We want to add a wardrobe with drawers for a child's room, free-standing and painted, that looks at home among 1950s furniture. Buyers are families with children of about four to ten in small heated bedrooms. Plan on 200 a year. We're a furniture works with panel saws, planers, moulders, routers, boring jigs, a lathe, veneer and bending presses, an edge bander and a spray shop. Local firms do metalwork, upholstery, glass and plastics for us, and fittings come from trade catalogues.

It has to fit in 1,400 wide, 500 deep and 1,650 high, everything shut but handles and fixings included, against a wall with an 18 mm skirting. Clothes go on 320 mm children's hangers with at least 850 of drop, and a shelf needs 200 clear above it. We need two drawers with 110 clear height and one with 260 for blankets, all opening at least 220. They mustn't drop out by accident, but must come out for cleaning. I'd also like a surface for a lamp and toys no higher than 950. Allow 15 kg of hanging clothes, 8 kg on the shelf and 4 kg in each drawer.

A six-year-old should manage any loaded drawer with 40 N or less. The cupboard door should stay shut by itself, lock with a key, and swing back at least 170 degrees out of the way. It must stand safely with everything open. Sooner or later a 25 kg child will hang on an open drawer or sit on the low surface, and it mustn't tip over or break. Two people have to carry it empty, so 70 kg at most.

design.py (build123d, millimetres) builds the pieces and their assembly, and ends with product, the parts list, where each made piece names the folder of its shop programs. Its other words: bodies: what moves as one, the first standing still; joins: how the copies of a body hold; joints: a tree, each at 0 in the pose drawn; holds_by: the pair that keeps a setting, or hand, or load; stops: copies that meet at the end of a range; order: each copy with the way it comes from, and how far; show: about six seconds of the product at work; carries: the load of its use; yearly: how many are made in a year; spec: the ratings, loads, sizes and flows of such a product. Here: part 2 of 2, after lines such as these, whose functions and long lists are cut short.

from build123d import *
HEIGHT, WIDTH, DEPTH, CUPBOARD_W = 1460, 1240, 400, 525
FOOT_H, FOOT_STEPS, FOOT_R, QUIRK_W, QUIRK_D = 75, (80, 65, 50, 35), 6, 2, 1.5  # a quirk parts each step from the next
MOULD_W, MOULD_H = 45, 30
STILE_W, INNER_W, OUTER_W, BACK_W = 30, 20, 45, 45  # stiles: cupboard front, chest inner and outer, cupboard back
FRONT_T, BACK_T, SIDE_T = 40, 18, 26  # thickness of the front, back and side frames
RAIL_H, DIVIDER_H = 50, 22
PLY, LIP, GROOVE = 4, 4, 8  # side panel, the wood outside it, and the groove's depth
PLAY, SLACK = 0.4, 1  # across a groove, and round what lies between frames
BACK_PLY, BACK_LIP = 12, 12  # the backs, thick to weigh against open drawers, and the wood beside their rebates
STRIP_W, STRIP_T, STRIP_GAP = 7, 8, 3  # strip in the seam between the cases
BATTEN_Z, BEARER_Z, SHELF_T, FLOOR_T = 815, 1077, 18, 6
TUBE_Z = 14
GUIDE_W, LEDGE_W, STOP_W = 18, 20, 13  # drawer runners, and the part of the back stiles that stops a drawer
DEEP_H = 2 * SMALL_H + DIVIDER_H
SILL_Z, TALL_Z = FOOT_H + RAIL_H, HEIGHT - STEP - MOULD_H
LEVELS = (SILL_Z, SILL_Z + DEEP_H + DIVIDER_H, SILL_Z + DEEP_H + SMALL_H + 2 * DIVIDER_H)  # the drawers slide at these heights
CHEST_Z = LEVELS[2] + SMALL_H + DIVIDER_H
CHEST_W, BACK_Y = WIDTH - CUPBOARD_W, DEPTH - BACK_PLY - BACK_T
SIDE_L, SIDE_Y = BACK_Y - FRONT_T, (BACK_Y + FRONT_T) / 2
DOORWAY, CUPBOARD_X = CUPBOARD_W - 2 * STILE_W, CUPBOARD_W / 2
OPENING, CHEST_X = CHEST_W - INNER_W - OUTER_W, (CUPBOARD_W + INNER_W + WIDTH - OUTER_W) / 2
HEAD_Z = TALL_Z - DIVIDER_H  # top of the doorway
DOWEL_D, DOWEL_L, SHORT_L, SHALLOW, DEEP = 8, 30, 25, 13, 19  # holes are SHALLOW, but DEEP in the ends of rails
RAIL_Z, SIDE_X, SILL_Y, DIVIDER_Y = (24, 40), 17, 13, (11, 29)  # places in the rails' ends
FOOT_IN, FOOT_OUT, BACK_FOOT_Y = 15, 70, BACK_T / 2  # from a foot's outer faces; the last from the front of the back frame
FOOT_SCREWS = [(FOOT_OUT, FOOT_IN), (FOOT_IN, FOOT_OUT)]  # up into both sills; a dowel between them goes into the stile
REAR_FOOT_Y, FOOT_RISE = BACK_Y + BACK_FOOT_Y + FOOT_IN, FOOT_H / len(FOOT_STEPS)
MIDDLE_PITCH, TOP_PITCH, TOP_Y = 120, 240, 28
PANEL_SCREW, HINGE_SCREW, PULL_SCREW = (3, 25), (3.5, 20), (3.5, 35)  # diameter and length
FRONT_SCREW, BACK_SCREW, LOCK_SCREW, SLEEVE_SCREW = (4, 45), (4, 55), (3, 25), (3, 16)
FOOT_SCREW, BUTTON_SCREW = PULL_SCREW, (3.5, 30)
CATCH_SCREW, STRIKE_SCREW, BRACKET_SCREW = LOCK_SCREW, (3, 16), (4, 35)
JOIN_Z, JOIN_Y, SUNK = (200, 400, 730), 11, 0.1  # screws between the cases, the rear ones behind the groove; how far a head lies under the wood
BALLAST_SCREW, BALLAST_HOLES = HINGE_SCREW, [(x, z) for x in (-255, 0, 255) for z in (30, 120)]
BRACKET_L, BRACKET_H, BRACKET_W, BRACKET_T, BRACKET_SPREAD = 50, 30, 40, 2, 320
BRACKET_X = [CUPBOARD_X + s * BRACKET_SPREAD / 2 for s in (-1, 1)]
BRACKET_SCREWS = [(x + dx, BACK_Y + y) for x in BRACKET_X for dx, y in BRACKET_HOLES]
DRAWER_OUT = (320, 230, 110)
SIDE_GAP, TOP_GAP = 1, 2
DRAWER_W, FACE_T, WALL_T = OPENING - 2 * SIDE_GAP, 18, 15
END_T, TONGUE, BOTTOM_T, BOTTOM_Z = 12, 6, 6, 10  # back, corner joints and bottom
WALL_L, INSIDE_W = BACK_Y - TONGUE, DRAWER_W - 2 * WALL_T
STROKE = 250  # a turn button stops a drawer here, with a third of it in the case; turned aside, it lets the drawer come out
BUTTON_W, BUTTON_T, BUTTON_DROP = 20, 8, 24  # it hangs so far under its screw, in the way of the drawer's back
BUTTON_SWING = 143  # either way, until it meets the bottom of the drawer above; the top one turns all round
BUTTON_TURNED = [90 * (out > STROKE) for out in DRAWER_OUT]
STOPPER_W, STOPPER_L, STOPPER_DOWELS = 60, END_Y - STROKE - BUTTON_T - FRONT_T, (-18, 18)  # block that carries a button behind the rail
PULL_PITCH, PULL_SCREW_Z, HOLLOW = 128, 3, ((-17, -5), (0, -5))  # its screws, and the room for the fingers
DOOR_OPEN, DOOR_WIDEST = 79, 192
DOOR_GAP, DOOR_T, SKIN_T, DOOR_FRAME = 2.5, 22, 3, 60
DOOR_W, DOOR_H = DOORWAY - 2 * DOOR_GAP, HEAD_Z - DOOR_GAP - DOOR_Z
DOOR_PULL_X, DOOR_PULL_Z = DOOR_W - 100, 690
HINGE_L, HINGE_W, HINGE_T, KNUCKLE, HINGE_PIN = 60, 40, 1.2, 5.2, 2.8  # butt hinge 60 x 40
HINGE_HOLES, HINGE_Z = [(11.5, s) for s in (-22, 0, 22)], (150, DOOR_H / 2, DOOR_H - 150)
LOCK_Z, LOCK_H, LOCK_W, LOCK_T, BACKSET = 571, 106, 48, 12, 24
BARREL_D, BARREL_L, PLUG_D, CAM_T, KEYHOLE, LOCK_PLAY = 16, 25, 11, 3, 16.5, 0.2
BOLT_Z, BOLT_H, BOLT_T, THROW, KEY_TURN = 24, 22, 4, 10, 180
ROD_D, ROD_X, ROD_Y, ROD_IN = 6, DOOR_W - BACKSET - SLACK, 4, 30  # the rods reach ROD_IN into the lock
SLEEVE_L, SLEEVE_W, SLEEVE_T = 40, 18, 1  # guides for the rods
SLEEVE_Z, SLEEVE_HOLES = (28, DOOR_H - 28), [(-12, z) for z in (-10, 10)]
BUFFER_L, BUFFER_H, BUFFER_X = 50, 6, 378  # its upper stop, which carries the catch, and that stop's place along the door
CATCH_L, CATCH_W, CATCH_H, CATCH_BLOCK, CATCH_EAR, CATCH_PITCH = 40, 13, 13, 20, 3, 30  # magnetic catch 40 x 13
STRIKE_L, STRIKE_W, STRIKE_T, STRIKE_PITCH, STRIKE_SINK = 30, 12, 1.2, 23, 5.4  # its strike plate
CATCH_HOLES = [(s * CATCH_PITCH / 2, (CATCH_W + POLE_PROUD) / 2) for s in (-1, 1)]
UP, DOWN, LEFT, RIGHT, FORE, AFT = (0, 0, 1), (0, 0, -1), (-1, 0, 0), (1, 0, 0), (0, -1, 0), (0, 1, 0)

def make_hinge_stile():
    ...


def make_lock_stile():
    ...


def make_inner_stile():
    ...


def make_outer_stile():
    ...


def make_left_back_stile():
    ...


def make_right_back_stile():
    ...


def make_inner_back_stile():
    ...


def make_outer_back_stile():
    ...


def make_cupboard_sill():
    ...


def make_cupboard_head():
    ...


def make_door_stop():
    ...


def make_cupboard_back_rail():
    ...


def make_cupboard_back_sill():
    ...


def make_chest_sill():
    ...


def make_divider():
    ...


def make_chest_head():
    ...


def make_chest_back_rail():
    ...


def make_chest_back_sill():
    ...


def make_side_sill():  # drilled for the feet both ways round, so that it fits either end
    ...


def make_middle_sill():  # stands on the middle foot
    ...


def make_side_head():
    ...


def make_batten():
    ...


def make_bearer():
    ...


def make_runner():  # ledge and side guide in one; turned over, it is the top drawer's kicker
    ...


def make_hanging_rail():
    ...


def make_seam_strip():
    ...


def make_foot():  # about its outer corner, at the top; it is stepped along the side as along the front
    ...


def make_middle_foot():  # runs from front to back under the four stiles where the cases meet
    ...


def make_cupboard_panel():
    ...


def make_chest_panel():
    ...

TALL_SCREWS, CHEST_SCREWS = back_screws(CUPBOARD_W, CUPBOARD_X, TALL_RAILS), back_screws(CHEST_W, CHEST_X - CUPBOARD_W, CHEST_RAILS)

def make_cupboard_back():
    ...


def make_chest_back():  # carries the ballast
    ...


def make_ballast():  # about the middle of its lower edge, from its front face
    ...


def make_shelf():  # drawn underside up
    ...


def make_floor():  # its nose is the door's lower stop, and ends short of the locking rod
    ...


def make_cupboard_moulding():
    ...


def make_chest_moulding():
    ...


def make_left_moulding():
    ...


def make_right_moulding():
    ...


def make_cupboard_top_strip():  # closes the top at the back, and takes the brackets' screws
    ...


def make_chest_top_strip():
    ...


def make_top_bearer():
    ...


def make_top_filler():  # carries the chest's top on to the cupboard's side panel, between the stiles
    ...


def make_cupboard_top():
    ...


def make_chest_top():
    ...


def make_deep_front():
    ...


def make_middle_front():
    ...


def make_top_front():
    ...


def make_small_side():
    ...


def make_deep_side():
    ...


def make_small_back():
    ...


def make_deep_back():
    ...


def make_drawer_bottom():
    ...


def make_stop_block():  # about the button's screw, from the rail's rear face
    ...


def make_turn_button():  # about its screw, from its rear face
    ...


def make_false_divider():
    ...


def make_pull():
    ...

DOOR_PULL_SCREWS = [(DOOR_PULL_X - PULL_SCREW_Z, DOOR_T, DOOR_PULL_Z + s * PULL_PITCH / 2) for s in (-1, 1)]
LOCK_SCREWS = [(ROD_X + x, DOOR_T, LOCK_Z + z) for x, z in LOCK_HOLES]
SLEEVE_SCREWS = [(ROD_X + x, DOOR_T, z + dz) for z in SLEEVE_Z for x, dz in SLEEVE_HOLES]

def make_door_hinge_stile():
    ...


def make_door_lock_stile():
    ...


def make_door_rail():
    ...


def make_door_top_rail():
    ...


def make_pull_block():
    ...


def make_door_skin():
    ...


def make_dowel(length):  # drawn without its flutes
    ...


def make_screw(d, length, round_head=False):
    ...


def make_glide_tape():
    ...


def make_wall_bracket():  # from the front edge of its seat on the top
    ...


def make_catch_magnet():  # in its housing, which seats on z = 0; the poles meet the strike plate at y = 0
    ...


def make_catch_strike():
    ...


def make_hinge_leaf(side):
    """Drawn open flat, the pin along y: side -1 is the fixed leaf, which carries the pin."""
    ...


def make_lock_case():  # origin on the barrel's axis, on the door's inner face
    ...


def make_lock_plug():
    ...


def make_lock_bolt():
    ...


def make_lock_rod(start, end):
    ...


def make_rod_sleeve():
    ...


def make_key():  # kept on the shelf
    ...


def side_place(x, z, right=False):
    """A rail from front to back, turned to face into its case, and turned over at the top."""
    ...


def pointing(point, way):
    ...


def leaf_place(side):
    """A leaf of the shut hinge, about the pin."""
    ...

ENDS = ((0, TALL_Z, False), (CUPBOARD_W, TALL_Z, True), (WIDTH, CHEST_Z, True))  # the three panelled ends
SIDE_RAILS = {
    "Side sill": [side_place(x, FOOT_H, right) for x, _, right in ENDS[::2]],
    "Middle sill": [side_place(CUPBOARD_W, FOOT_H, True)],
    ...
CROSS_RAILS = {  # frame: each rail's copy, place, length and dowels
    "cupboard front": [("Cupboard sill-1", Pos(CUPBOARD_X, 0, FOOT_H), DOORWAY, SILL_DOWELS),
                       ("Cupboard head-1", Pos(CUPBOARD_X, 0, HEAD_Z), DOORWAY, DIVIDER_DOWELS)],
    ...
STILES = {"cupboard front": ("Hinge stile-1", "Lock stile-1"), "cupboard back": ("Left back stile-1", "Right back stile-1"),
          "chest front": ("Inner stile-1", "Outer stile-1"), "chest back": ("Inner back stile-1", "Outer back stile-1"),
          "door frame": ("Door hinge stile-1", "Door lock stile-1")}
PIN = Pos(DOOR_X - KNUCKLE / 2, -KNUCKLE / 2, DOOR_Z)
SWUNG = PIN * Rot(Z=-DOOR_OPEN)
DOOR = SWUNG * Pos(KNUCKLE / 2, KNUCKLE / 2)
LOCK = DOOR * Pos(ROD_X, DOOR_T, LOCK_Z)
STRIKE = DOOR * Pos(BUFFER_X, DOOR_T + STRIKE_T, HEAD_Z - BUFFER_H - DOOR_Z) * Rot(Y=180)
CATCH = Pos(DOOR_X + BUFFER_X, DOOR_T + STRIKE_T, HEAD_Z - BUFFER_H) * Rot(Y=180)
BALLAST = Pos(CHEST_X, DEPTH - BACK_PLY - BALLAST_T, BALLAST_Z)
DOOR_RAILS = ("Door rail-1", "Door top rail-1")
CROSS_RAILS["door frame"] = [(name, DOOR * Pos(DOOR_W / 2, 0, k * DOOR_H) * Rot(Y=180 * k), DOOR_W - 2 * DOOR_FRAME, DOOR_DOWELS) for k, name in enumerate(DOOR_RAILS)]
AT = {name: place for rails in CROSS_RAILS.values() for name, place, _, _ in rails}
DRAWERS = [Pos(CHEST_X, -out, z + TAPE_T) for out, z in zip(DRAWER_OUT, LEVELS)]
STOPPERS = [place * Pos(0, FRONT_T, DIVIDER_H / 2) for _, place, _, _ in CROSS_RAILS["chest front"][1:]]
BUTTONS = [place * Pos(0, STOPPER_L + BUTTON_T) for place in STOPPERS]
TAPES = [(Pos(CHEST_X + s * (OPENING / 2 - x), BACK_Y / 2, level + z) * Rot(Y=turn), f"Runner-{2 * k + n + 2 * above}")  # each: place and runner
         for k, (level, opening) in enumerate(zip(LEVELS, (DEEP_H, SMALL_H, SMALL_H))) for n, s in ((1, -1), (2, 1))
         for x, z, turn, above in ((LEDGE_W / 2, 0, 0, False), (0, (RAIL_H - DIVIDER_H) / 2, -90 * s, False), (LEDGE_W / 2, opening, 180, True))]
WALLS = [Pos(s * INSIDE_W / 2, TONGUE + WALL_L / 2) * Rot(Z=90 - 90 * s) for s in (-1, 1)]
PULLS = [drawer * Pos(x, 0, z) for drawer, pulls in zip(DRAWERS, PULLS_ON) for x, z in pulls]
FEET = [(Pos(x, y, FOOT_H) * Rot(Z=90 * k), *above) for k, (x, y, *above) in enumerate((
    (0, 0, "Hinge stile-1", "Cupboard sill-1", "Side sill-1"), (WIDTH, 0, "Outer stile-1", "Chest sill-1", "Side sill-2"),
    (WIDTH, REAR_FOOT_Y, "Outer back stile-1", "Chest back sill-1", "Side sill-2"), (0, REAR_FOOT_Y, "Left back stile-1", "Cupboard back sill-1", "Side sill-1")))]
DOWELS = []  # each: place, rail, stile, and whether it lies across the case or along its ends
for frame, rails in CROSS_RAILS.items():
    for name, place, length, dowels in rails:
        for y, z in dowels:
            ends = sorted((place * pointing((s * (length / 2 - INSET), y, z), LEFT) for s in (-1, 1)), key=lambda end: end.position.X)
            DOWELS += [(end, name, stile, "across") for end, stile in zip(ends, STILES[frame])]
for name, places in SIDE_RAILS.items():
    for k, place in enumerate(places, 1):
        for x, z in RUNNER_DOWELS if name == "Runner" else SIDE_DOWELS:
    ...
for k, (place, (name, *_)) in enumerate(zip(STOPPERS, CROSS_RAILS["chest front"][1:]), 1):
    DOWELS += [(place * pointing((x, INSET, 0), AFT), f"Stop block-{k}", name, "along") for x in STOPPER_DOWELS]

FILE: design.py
TOP_DOWELS = [(place, lower, upper) for middle, step, lower, upper in (
    ((CUPBOARD_X, TOP_Y, TALL_Z), RIGHT, "Cupboard head-1", "Cupboard moulding-1"), ((CHEST_X, TOP_Y, CHEST_Z), RIGHT, "Chest head-1", "Chest moulding-1"),
    ((SIDE_X, SIDE_Y, TALL_Z), AFT, "Side head-1", "Left moulding-1"), ((CUPBOARD_W - SIDE_X, SIDE_Y, TALL_Z), AFT, "Side head-2", "Right moulding-1"),
    ((WIDTH - SIDE_X, SIDE_Y, CHEST_Z), AFT, "Side head-3", "Right moulding-2"))
    for place in (Pos(Vector(middle) + Vector(step) * s * TOP_PITCH / 2) for s in (-1, 1))]
FOOT_DOWELS = [(place * Pos(FOOT_IN, FOOT_IN), stile, f"Foot-{k}") for k, (place, stile, *_) in enumerate(FEET, 1)]
FOOT_DOWELS += [(Pos(CUPBOARD_W - SIDE_T / 2, SIDE_Y + s * MIDDLE_PITCH / 2, FOOT_H), "Middle sill-1", "Middle foot-1") for s in (-1, 1)]

if __name__ == "__main__":
    dowel, short_dowel, foot, runner, pull = make_dowel(DOWEL_L), make_dowel(SHORT_L), make_foot(), make_runner(), make_pull()
    hinge_screw, pull_screw, panel_screw = make_screw(*HINGE_SCREW), make_screw(*PULL_SCREW), make_screw(*PANEL_SCREW)
    head = KNUCKLE / 2 - HINGE_T - 0.35  # the hinge screws' heads, from the pin
    assembly = Compound(children=[
        Pos() * make_hinge_stile(),  # Hinge stile-1
        Pos(CUPBOARD_W) * make_lock_stile(),  # Lock stile-1
        Pos(0, BACK_Y) * make_left_back_stile(),  # Left back stile-1
        Pos(CUPBOARD_W, BACK_Y) * make_right_back_stile(),  # Right back stile-1
        Pos(CUPBOARD_W) * make_inner_stile(),  # Inner stile-1
        Pos(WIDTH) * make_outer_stile(),  # Outer stile-1
        Pos(CUPBOARD_W, BACK_Y) * make_inner_back_stile(),  # Inner back stile-1
        Pos(WIDTH, BACK_Y) * make_outer_back_stile(),  # Outer back stile-1
        AT["Cupboard sill-1"] * make_cupboard_sill(),  # Cupboard sill-1
        AT["Cupboard head-1"] * make_cupboard_head(),  # Cupboard head-1
        AT["Cupboard back sill-1"] * make_cupboard_back_sill(),  # Cupboard back sill-1
        *[AT[f"Cupboard back rail-{k}"] * make_cupboard_back_rail() for k in (1, 2)],  # Cupboard back rail
        AT["Chest sill-1"] * make_chest_sill(),  # Chest sill-1
        *[AT[f"Divider-{k}"] * make_divider() for k in (1, 2)],  # Divider
        AT["Chest head-1"] * make_chest_head(),  # Chest head-1
        AT["Chest back sill-1"] * make_chest_back_sill(),  # Chest back sill-1
        *[AT[f"Chest back rail-{k}"] * make_chest_back_rail() for k in (1, 2)],  # Chest back rail
        *[place * make_side_sill() for place in SIDE_RAILS["Side sill"]],  # Side sill
        SIDE_RAILS["Middle sill"][0] * make_middle_sill(),  # Middle sill-1
        *[place * make_side_head() for place in SIDE_RAILS["Side head"]],  # Side head
        *[place * make_batten() for place in SIDE_RAILS["Batten"]],  # Batten
        *[place * make_bearer() for place in SIDE_RAILS["Bearer"]],  # Bearer
        *[place * runner for place in SIDE_RAILS["Runner"]],  # Runner
        *[side_place(x, 0, right) * make_cupboard_panel() for x, _, right in ENDS[:2]],  # Cupboard panel
        side_place(WIDTH, 0, True) * make_chest_panel(),  # Chest panel-1
        Pos(0, DEPTH - BACK_PLY) * make_cupboard_back(),  # Cupboard back-1
        Pos(CUPBOARD_W, DEPTH - BACK_PLY) * make_chest_back(),  # Chest back-1
        BALLAST * make_ballast(),  # Ballast-1
        Pos(CUPBOARD_X, 0, SILL_Z) * make_floor(),  # Floor-1
        Pos(CUPBOARD_X, 0, BEARER_Z + RAIL_H + SHELF_T) * Rot(Y=180) * make_shelf(),  # Shelf-1
        Pos(CUPBOARD_X, SIDE_Y, BEARER_Z + TUBE_Z - PLAY / 2) * make_hanging_rail(),  # Hanging rail-1
        Pos(CUPBOARD_W - STRIP_W, 0, FOOT_H) * make_seam_strip(),  # Seam strip-1
        Pos(Z=HEAD_Z - BUFFER_H) * make_door_stop(),  # Door stop-1
        Pos(0, 0, TALL_Z) * make_cupboard_moulding(),  # Cupboard moulding-1
        Pos(CUPBOARD_W, 0, CHEST_Z) * make_chest_moulding(),  # Chest moulding-1
        Pos(0, DEPTH, TALL_Z) * Rot(Z=-90) * make_left_moulding(),  # Left moulding-1
        *[Pos(x, 0, z) * Rot(Z=90) * make_right_moulding() for x, z, _ in ENDS[1:]],  # Right moulding
        Pos(MOULD_W, BACK_Y, TALL_Z) * make_cupboard_top_strip(),  # Cupboard top strip-1
        Pos(CUPBOARD_W, BACK_Y, CHEST_Z) * make_chest_top_strip(),  # Chest top strip-1
        Pos(CUPBOARD_W, MOULD_W, CHEST_Z) * make_top_bearer(),  # Top bearer-1
        Pos(CUPBOARD_W - LIP, FRONT_T + PLAY / 2, CHEST_Z) * make_top_filler(),  # Top filler-1
        Pos(0, 0, TALL_Z + MOULD_H) * make_cupboard_top(),  # Cupboard top-1
        Pos(CUPBOARD_W, 0, CHEST_Z + MOULD_H) * make_chest_top(),  # Chest top-1
        *[place * foot for place, *_ in FEET],  # Foot
        Pos(CUPBOARD_W + INNER_W) * make_middle_foot(),  # Middle foot-1
        DRAWERS[0] * make_deep_front(),  # Deep front-1
        *[DRAWERS[0] * wall * make_deep_side() for wall in WALLS],  # Deep side
        DRAWERS[0] * Pos(0, WALL_L) * make_deep_back(),  # Deep back-1
        DRAWERS[0] * Pos(Z=(DEEP_H - TOP_GAP) / 2) * make_false_divider(),  # False divider-1
        DRAWERS[1] * make_middle_front(),  # Middle front-1
        DRAWERS[2] * make_top_front(),  # Top front-1
        *[drawer * wall * make_small_side() for drawer in DRAWERS[1:] for wall in WALLS],  # Small side
        *[drawer * Pos(0, WALL_L) * make_small_back() for drawer in DRAWERS[1:]],  # Small back
        *[drawer * Pos(SLACK - INSIDE_W / 2 - TONGUE, FACE_T - TONGUE + SLACK, BOTTOM_Z) * make_drawer_bottom() for drawer in DRAWERS],  # Drawer bottom

        *[place * make_stop_block() for place in STOPPERS],  # Stop block
        *[place * Rot(Y=turn) * make_turn_button() for place, turn in zip(BUTTONS, BUTTON_TURNED)],  # Turn button
        *[place * make_glide_tape() for place, _ in TAPES],  # Glide tape
        *[place * pull for place in PULLS],  # Pull
        DOOR * make_door_hinge_stile(),  # Door hinge stile-1
        DOOR * make_door_lock_stile(),  # Door lock stile-1
        AT["Door rail-1"] * make_door_rail(),  # Door rail-1
        AT["Door top rail-1"] * make_door_top_rail(),  # Door top rail-1
        DOOR * make_door_skin(),  # Door skin-1
        DOOR * Pos(DOOR_PULL_X, 0, DOOR_PULL_Z) * Rot(Y=-90) * pull,  # Pull-4
        DOOR * make_pull_block(),  # Pull block-1
        *[PIN * Pos(Z=z) * leaf_place(-1) * make_hinge_leaf(-1) for z in HINGE_Z],  # Case leaf
        *[SWUNG * Pos(Z=z) * leaf_place(1) * make_hinge_leaf(1) for z in HINGE_Z],  # Door leaf
        LOCK * make_lock_case(),  # Lock case-1
        LOCK * Pos(0, LOCK_PLAY / 2) * make_lock_plug(),  # Lock plug-1
        LOCK * make_lock_bolt(),  # Lock bolt-1
        LOCK * make_lock_rod(LOCK_H / 2 - ROD_IN, DOOR_H - LOCK_Z - 1),  # Upper rod-1
        LOCK * make_lock_rod(ROD_IN - LOCK_H / 2, 1 - LOCK_Z),  # Lower rod-1

        *[DOOR * Pos(ROD_X, DOOR_T, z) * make_rod_sleeve() for z in SLEEVE_Z],  # Rod sleeve
        Pos(CUPBOARD_X, SIDE_Y, BEARER_Z + RAIL_H + SHELF_T) * make_key(),  # Key-1
        CATCH * make_catch_magnet(),  # Catch magnet-1
        STRIKE * make_catch_strike(),  # Catch strike-1
        *[Pos(x, BACK_Y, HEIGHT) * make_wall_bracket() for x in BRACKET_X],  # Wall bracket
        *[place * dowel for place, *_ in DOWELS],  # Dowel
        *[place * short_dowel for place, *_ in TOP_DOWELS + FOOT_DOWELS],  # Short dowel
        *[pin * pointing((s * head, y, z + dz), (s, 0, 0)) * hinge_screw for pin, s in ((PIN, -1), (SWUNG, 1)) for z in HINGE_Z for y, dz in HINGE_HOLES],  # Hinge screw
        *[place * pointing((s * PULL_PITCH / 2, FACE_T - SUNK, PULL_SCREW_Z), FORE) * pull_screw for place in PULLS for s in (-1, 1)],  # Pull screw
        *[DOOR * Pos(0, -SUNK) * pointing(p, FORE) * pull_screw for p in DOOR_PULL_SCREWS],  # Pull screw
        *[pointing((CUPBOARD_W + INNER_W - SUNK, FRONT_T / 2, z), LEFT) * make_screw(*FRONT_SCREW) for z in JOIN_Z],  # Front screw
        *[pointing((CUPBOARD_W + INNER_W + STOP_W - SUNK, BACK_Y + JOIN_Y, z), LEFT) * make_screw(*BACK_SCREW) for z in JOIN_Z],  # Back screw
        *[DOOR * Pos(0, LOCK_T) * pointing(p, FORE) * make_screw(*LOCK_SCREW, True) for p in LOCK_SCREWS],  # Lock screw
        *[DOOR * Pos(0, SLEEVE_T) * pointing(p, FORE) * make_screw(*SLEEVE_SCREW, True) for p in SLEEVE_SCREWS],  # Sleeve screw
        *[Pos(x, DEPTH - BACK_PLY - SUNK) * pointing(p, FORE) * panel_screw for x, points in ((0, TALL_SCREWS), (CUPBOARD_W, CHEST_SCREWS)) for p in points],  # Panel screw
        *[BALLAST * pointing((x, SUNK, z), AFT) * make_screw(*BALLAST_SCREW) for x, z in BALLAST_HOLES],  # Ballast screw
        *[CATCH * Pos(x, y, CATCH_EAR) * make_screw(*CATCH_SCREW, True) for x, y in CATCH_HOLES],  # Catch screw
        *[STRIKE * pointing((s * STRIKE_PITCH / 2, STRIKE_SCREW[0] - STRIKE_SINK / 2, CATCH_H / 2), FORE) * make_screw(*STRIKE_SCREW) for s in (-1, 1)],  # Strike screw
        *[place * pointing((0, -SUNK, 0), FORE) * make_screw(*BUTTON_SCREW) for place in BUTTONS],  # Button screw
        *[place * pointing((x, y, SUNK - FOOT_RISE), UP) * make_screw(*FOOT_SCREW) for place, *_ in FEET for x, y in FOOT_SCREWS],  # Foot screw
        *[Pos(x, y, HEIGHT + BRACKET_T) * make_screw(*BRACKET_SCREW, True) for x, y in BRACKET_SCREWS],  # Bracket screw
    ])


# The product

def copies(name, first, last):
    return [f"{name}-{k}" for k in range(first, last + 1)]


def made(material, finish, names, **more):
    return {name: {"folder": name.lower().replace(" ", "_"), "material": material, "finish": finish, **more} for name in names.split(", ")}


def bought(what, material, finish, names, **more):
    return {name: {"bought": what, "material": material, "finish": finish, **more} for name in names.split(", ")}


def round_head(name, d, length):
    return bought(f"round head wood screw {d} x {length}", "mild steel", "blackened steel", name,
                  threads=[{"male": True, "d": d, "pitch": -0.45 * d, "from": [0, 0, 0], "to": [0, 0, -length]}])


def put(names, way=None, travel=60):
    return {"put": names.split(", ") if isinstance(names, str) else names, **({"from": list(way), "travel": travel} if way else {})}


def glue(first, others):
    return [[first, other, "glue"] for other in (others.split(", ") if isinstance(others, str) else others)]


def dowels_in(stiles, way):
    return [f"Dowel-{k}" for k, (_, _, stile, lies) in enumerate(DOWELS, 1) if stile in stiles and lies == way]


def frame_steps(frame, way=RIGHT):
    left, right = STILES[frame]
    return [put(left), put(dowels_in([left], "across"), way), put([name for name, *_ in CROSS_RAILS[frame]], way),
            put(dowels_in([right], "across"), way), put(right, way)]


def case_steps(case, *between):
    """The back frame lies on the bench, the ends are built on it, and the front frame closes them."""
    front, back = case + " front", case + " back"
    return [*frame_steps(back), put(dowels_in(STILES[back], "along"), FORE), *between, put(dowels_in(STILES[front], "along"), FORE),
            {"group": front, "steps": frame_steps(front)}, put("@" + front, FORE)]


def drawer_parts(k):
    """Front, back, bottom, sides, pull and screws of a drawer, counted from the lowest."""
    size, n = ("Deep", 1) if k == 0 else ("Small", k)
    return (("Deep", "Middle", "Top")[k] + " front-1", f"{size} back-{n}", f"Drawer bottom-{k + 1}", copies(f"{size} side", 2 * n - 1, 2 * n),
            copies("Pull", k + 1, k + 1), copies("Pull screw", 2 * k + 1, 2 * k + 2))


def way_of(x, y, z):
    return list((Rot(Z=-DOOR_OPEN) * Pos(x, y, z)).position)


# Faces that are glued, or that drawers slide on, stay bare, and a piece that shows outside and inside takes the colour of each side
BLUE, CREAM, OCHRE, GREY = "#6f969b paint", "#d3bf96 paint", "#b08238 paint", "#bdbaa8 paint"
STAINED = "teak"  # plywood, stained brown and waxed
EDGEWAY, INWARD = way_of(*RIGHT), way_of(*AFT)  # on the open door: toward its free edge, and out of its inner face
LOCK_PARTS = ["Lock case-1", "Lock plug-1", "Lock bolt-1", "Upper rod-1", "Lower rod-1"]
HINGE = "butt hinge 60 x 40 x 1.2, steel, 3 screws a leaf, 10 kg a pair"
ROD_LOCK = "wardrobe rod lock 106 x 48, backset 24, with bolt and two 6 mm rods"
LOCKED = {"key": KEY_TURN, "bolt": THROW, "upper rod": THROW, "lower rod": THROW}
NAMES = ("deep drawer", "middle drawer", "top drawer")
FROM_BEHIND = [[0, DEPTH / 2, 0], [0, 0, -2 * RAIL_H], [0, DEPTH / 2, 0]]  # under a back rail
drawer_bodies, drawer_joins, drawer_joints, drawer_stops, drawer_steps = {}, [], [], [], []
for k, name in enumerate(NAMES):
    front, back, bottom, sides, pulls, screws = drawer_parts(k)
    strip = ["False divider-1"] if k == 0 else []
    button, latch, out, turned = f"Turn button-{k + 1}", name + " button", DRAWER_OUT[k], BUTTON_TURNED[k]
    drawer_bodies |= {name: [front, back, bottom, *sides, *pulls, *screws, *strip], latch: [button]}
    drawer_joins += glue(front, sides + strip) + glue(back, sides) + glue(bottom, [front, back, *sides])
    drawer_joints += [{"name": name, "type": "slide", "on": "case", "moves": name, "at": [CHEST_X, 0, LEVELS[k]], "axis": FORE,
                       **({"range": [-out, BACK_Y - out], "comes_out": True} if turned else {"range": [-out, STROKE - out]})},
                      {"name": latch, "type": "hinge", "on": "case", "moves": latch, "at": list(BUTTONS[k].position), "axis": AFT, "holds_by": [button, f"Stop block-{k + 1}"],
                       **({"range": [-BUTTON_SWING - turned, BUTTON_SWING - turned]} if k < 2 else {}), **({"after": {name: STROKE - BUTTON_W - out}} if turned else {})}]
    drawer_stops += [{"joint": name, "at": -out, "between": [sides[0], "Inner back stile-1"]}]
    drawer_stops += [] if turned else [{"joint": name, "at": STROKE - out, "between": [back, button]}]
    drawer_steps += [{"group": name, "steps": [put(front), put(pulls + strip, FORE), put(screws, AFT), put(bottom, AFT), put(back, AFT),
                                               put(sides[0], LEFT), put(sides[1], RIGHT)]}, put("@" + name, FORE, DEPTH),
                     {"put": [button], "path": FROM_BEHIND if turned else [[0, 0, -2 * BUTTON_DROP], [0, -out - STOPPER_L, 0], [0, 0, DEPTH]]},
                     {"put": [f"Button screw-{k + 1}"], "path": FROM_BEHIND}]

product = {
    "name": "Asymmetrical wardrobe with three drawers",
    "yearly": 200,
    "pieces": {
        **made("beech", BLUE, "Hinge stile, Lock stile, Inner stile, Outer stile, Outer back stile, Cupboard sill, Cupboard head, Chest sill, Divider, Chest head, "
               "Seam strip, Top filler, Foot, Middle foot, Cupboard moulding, Chest moulding, Left moulding, Right moulding, Chest top strip, False divider, Pull"),
        **made("beech", BLUE, "Left back stile, Right back stile, Side sill, Middle sill, Side head", inside=CREAM),
        **made("beech", CREAM, "Cupboard back rail, Cupboard back sill, Batten, Bearer, Cupboard top strip"),
        **made("beech", "beech", "Inner back stile, Chest back rail, Chest back sill, Runner, Top bearer, Door stop, Stop block, Turn button"),
        **made("beech", GREY, "Door lock stile, Door rail, Door top rail"),
        **made("beech", OCHRE, "Door hinge stile, Pull block"),
        **made("plywood", BLUE, "Chest panel, Chest top, Deep front, Middle front, Top front"),
        **made("plywood", BLUE, "Cupboard panel, Cupboard top", inside=CREAM),
        **made("plywood", BLUE, "Door skin", inside=OCHRE),
        **made("plywood", CREAM, "Cupboard back, Floor, Shelf"),
        **made("plywood", STAINED, "Chest back, Small side, Deep side, Small back, Deep back, Drawer bottom"),
        **made("mild steel S235", "blackened steel", "Hanging rail, Ballast"),
        **bought(HINGE, "zinc steel", "zinc steel", "Case leaf", grams=16.9), **bought(HINGE, "zinc steel", "zinc steel", "Door leaf", grams=12.6),
        **bought(ROD_LOCK, "mild steel", GREY, "Lock case", grams=140),
        **bought(ROD_LOCK, "mild steel", "blackened steel", "Lock plug, Lock bolt, Upper rod, Lower rod"),
        **bought("guide sleeve for a 6 mm locking rod", "mild steel", "blackened steel", "Rod sleeve"),
        **bought("key for the rod lock", "brass", "brass", "Key"),
        **bought("magnetic door catch, housing 40 x 13 x 13, holds 3 kg", "abs", "brown plastic", "Catch magnet", grams=11),
        **bought("strike plate 30 x 12 x 1.2 for the magnetic door catch", "mild steel", "zinc steel", "Catch strike"),
        **bought("self-adhesive drawer glide tape 19 x 0.25, UHMW polyethylene, friction 0.12", "UHMW-PE", "natural white plastic", "Glide tape", grams=1.6),
        **bought("anti-tip angle bracket 50 x 30 x 40 x 2, zinc plated steel", "mild steel", "zinc steel", "Wall bracket"),
        **bought("wood dowel 8 x 30, beech, fluted", "beech", "beech", "Dowel"),
        **bought("wood dowel 8 x 25, beech, fluted", "beech", "beech", "Short dowel"),
        **round_head("Lock screw", *LOCK_SCREW), **round_head("Sleeve screw", *SLEEVE_SCREW), **round_head("Catch screw", *CATCH_SCREW), **round_head("Bracket screw", *BRACKET_SCREW),
        **{f"{name} screw": {"bought": f"WOOD {d}x{length}"} for name, (d, length) in (
            ("Hinge", HINGE_SCREW), ("Pull", PULL_SCREW), ("Panel", PANEL_SCREW), ("Front", FRONT_SCREW), ("Back", BACK_SCREW),
            ("Strike", STRIKE_SCREW), ("Button", BUTTON_SCREW), ("Foot", FOOT_SCREW), ("Ballast", BALLAST_SCREW))},
    },
    "bodies": {
        "case": ["Hinge stile-1"],
        "door": [*STILES["door frame"], *DOOR_RAILS, *dowels_in(STILES["door frame"], "across"), "Door skin-1", "Pull-4", "Pull block-1", "Lock case-1",
                 *copies("Door leaf", 1, 3), *copies("Hinge screw", 10, 18), *copies("Pull screw", 7, 8), *copies("Lock screw", 1, 4),
                 *copies("Rod sleeve", 1, 2), *copies("Sleeve screw", 1, 4), "Catch strike-1", *copies("Strike screw", 1, 2)],
        "plug": ["Lock plug-1"], "bolt": ["Lock bolt-1"], "upper rod": ["Upper rod-1"], "lower rod": ["Lower rod-1"],
        **drawer_bodies,
    },
    "joins": [
        *[join for k, (_, a, b, _) in enumerate(DOWELS, 1) for join in glue(f"Dowel-{k}", [a, b])],
        *[join for k, (_, a, b) in enumerate(TOP_DOWELS + FOOT_DOWELS, 1) for join in glue(f"Short dowel-{k}", [a, b])],
        *[[a, b, "glue"] for a, b in dict.fromkeys(joint[1:3] for joint in DOWELS + TOP_DOWELS + FOOT_DOWELS)],
        *[join for k, (_, _, *sills) in enumerate(FEET, 1) for join in glue(f"Foot-{k}", sills)],
        *[[f"Glide tape-{k}", runner, "glue"] for k, (_, runner) in enumerate(TAPES, 1)],
        *glue("Cupboard panel-1", "Hinge stile-1, Left back stile-1, Side sill-1, Side head-1, Batten-1, Bearer-1"),
        *glue("Cupboard panel-2", "Lock stile-1, Right back stile-1, Middle sill-1, Side head-2, Batten-2, Bearer-2"),
        *glue("Chest panel-1", "Outer stile-1, Outer back stile-1, Side sill-2, Side head-3"),
        *[join for k, (name, *_) in enumerate(CROSS_RAILS["chest front"]) for join in glue(name, copies("Runner", 2 * k + 1, 2 * k + 2))],
        *glue("Floor-1", "Cupboard sill-1, Cupboard back sill-1, Side sill-1, Middle sill-1"),
        *glue("Shelf-1", "Bearer-1, Bearer-2"), *glue("Seam strip-1", "Lock stile-1"), *glue("Top filler-1", "Cupboard panel-2"),
        *glue("Cupboard moulding-1", "Left moulding-1, Right moulding-1"), *glue("Chest moulding-1", "Right moulding-2"),
        *glue("Cupboard top-1", "Cupboard moulding-1, Left moulding-1, Right moulding-1, Cupboard top strip-1"),
        *glue("Chest top-1", "Chest moulding-1, Right moulding-2, Chest top strip-1, Top bearer-1"),
        *glue("Cupboard top strip-1", "Cupboard back rail-2"), *glue("Chest top strip-1", "Chest back rail-2"), *glue("Top bearer-1", "Runner-7"),
        *glue("Door skin-1", [*STILES["door frame"], *DOOR_RAILS]), *glue("Pull block-1", "Door skin-1, Door lock stile-1"),
        *drawer_joins,
        ["Hanging rail-1", "Bearer-1", "rests"], ["Hanging rail-1", "Bearer-2", "rests"], ["Key-1", "Shelf-1", "rests"],
    ],
    "joints": [
        {"name": "door", "type": "hinge", "on": "case", "moves": "door", "at": list(PIN.position), "axis": DOWN, "range": [-DOOR_OPEN, DOOR_WIDEST - DOOR_OPEN],
         "holds_by": ["Catch strike-1", "Catch magnet-1"]},
        {"name": "key", "type": "hinge", "on": "door", "moves": "plug", "at": list(LOCK.position), "axis": INWARD, "range": [0, KEY_TURN]},
        *[{"name": name, "type": "slide", "on": "door", "moves": name, "at": list((LOCK * Pos(*at)).position), "axis": axis, "range": [0, THROW],
           "holds_by": [copy, "Lock case-1"]}  # a sprung lever inside the case keeps them shot or drawn
          for copy, (name, at, axis) in zip(LOCK_PARTS[2:], (
              ("bolt", (BACKSET, LOCK_T / 2, BOLT_Z), EDGEWAY), ("upper rod", (0, ROD_Y, LOCK_H / 2), UP), ("lower rod", (0, ROD_Y, -LOCK_H / 2), DOWN)))],
        *drawer_joints,
    ],
    "stops": [{"joint": "door", "at": -DOOR_OPEN, "between": ["Door rail-1", "Floor-1"]}, {"joint": "door", "at": -DOOR_OPEN, "between": ["Door top rail-1", "Door stop-1"]},
              {"joint": "door", "at": DOOR_WIDEST - DOOR_OPEN, "between": ["Door skin-1", "Hinge stile-1"]}, *drawer_stops],

    "order": [
        *case_steps("cupboard", put("Side sill-1, Middle sill-1, Side head-1, Side head-2, Batten-1, Batten-2, Bearer-1, Bearer-2", FORE),
                    put(copies("Cupboard panel", 1, 2), FORE, DEPTH), put("Hanging rail-1", UP), put("Floor-1, Shelf-1", FORE, DEPTH)),
        put("Seam strip-1", FORE), put("Top filler-1", RIGHT), put("Door stop-1", DOWN), put("Catch magnet-1", DOWN), put(copies("Catch screw", 1, 2), DOWN),
        put(copies("Short dowel", 15, 16), DOWN), put("Middle foot-1", DOWN),
        {"group": "chest", "steps": [*case_steps("chest", put([*copies("Runner", 1, 8), "Side sill-2", "Side head-3"], FORE), put("Chest panel-1", FORE, DEPTH)),
                                     put(dowels_in(["Divider-1", "Divider-2", "Chest head-1"], "along"), AFT), put(copies("Stop block", 1, 3), AFT),
                                     put(copies("Glide tape", 1, len(TAPES)), FORE, DEPTH)]},
        put("@chest", RIGHT), put(copies("Front screw", 1, 3) + copies("Back screw", 1, 3), RIGHT),
        put(copies("Short dowel", 11, 14), DOWN), put(copies("Foot", 1, 4), DOWN), put(copies("Foot screw", 1, 8), DOWN), put(copies("Short dowel", 1, 10), UP),
        put("Cupboard moulding-1, Chest moulding-1", UP), put("Left moulding-1, Right moulding-1, Right moulding-2, Top bearer-1", UP),
        put("Cupboard top strip-1, Chest top strip-1", UP), put("Cupboard top-1, Chest top-1", UP),
        *drawer_steps,  # once its button is on, a drawer comes out and goes back from the front, with the button turned aside
        put("Cupboard back-1", AFT),
        {"group": "weighted back", "steps": [put("Chest back-1"), put("Ballast-1", FORE), put(copies("Ballast screw", 1, len(BALLAST_HOLES)), FORE)]},
        put("@weighted back", AFT), put(copies("Panel screw", 1, len(TALL_SCREWS + CHEST_SCREWS)), AFT),
        {"group": "door leaf", "steps": [
            *frame_steps("door frame", EDGEWAY), put("Pull block-1", INWARD), put("Door skin-1", way_of(*FORE)), put("Pull-4", way_of(*FORE)), put(copies("Pull screw", 7, 8), INWARD),
            put(LOCK_PARTS, INWARD), put("Rod sleeve-1", DOWN), put("Rod sleeve-2", UP), put(copies("Lock screw", 1, 4) + copies("Sleeve screw", 1, 4), INWARD),
            put("Catch strike-1", INWARD), put(copies("Strike screw", 1, 2), INWARD),
            *[put(f"Case leaf-{k}, Door leaf-{k}", way_of(*LEFT)) for k in (1, 2, 3)], put(copies("Hinge screw", 10, 18), way_of(*LEFT))]},
        put("@door leaf", FORE), {"put": copies("Hinge screw", 1, 9), "path": [[200, 0, 0], [0, -600, 0]]},
        put("Key-1", UP, 20), put(copies("Wall bracket", 1, 2), UP), put(copies("Bracket screw", 1, 4), UP),
    ],
    "show": [{"move": {name: -out for name, out in zip(NAMES, DRAWER_OUT)}, "seconds": 1.3}, {"move": {"door": -DOOR_OPEN, "deep drawer button": -BUTTON_TURNED[0]}, "seconds": 1.2},
             {"move": LOCKED, "seconds": 0.6}, {"move": dict.fromkeys(LOCKED, 0), "seconds": 0.6}, {"move": {"door": 25}, "seconds": 1.3},
             {"move": {"door": 0, **{name: min(STROKE - out, 0) for name, out in zip(NAMES, DRAWER_OUT)}}, "seconds": 1.3}],
    # It stands by itself with these loads and everything open; the ballast, and the wall brackets besides, are to keep it from tipping when a child hangs on a drawer
    "carries": [{"on": ["Hanging rail-1"], "newtons": 200}, {"on": ["Shelf-1"], "newtons": 100}, {"on": copies("Drawer bottom", 1, 3), "newtons": 150}],
    "spec": {"size": [WIDTH, None, HEIGHT + BRACKET_H]},
}
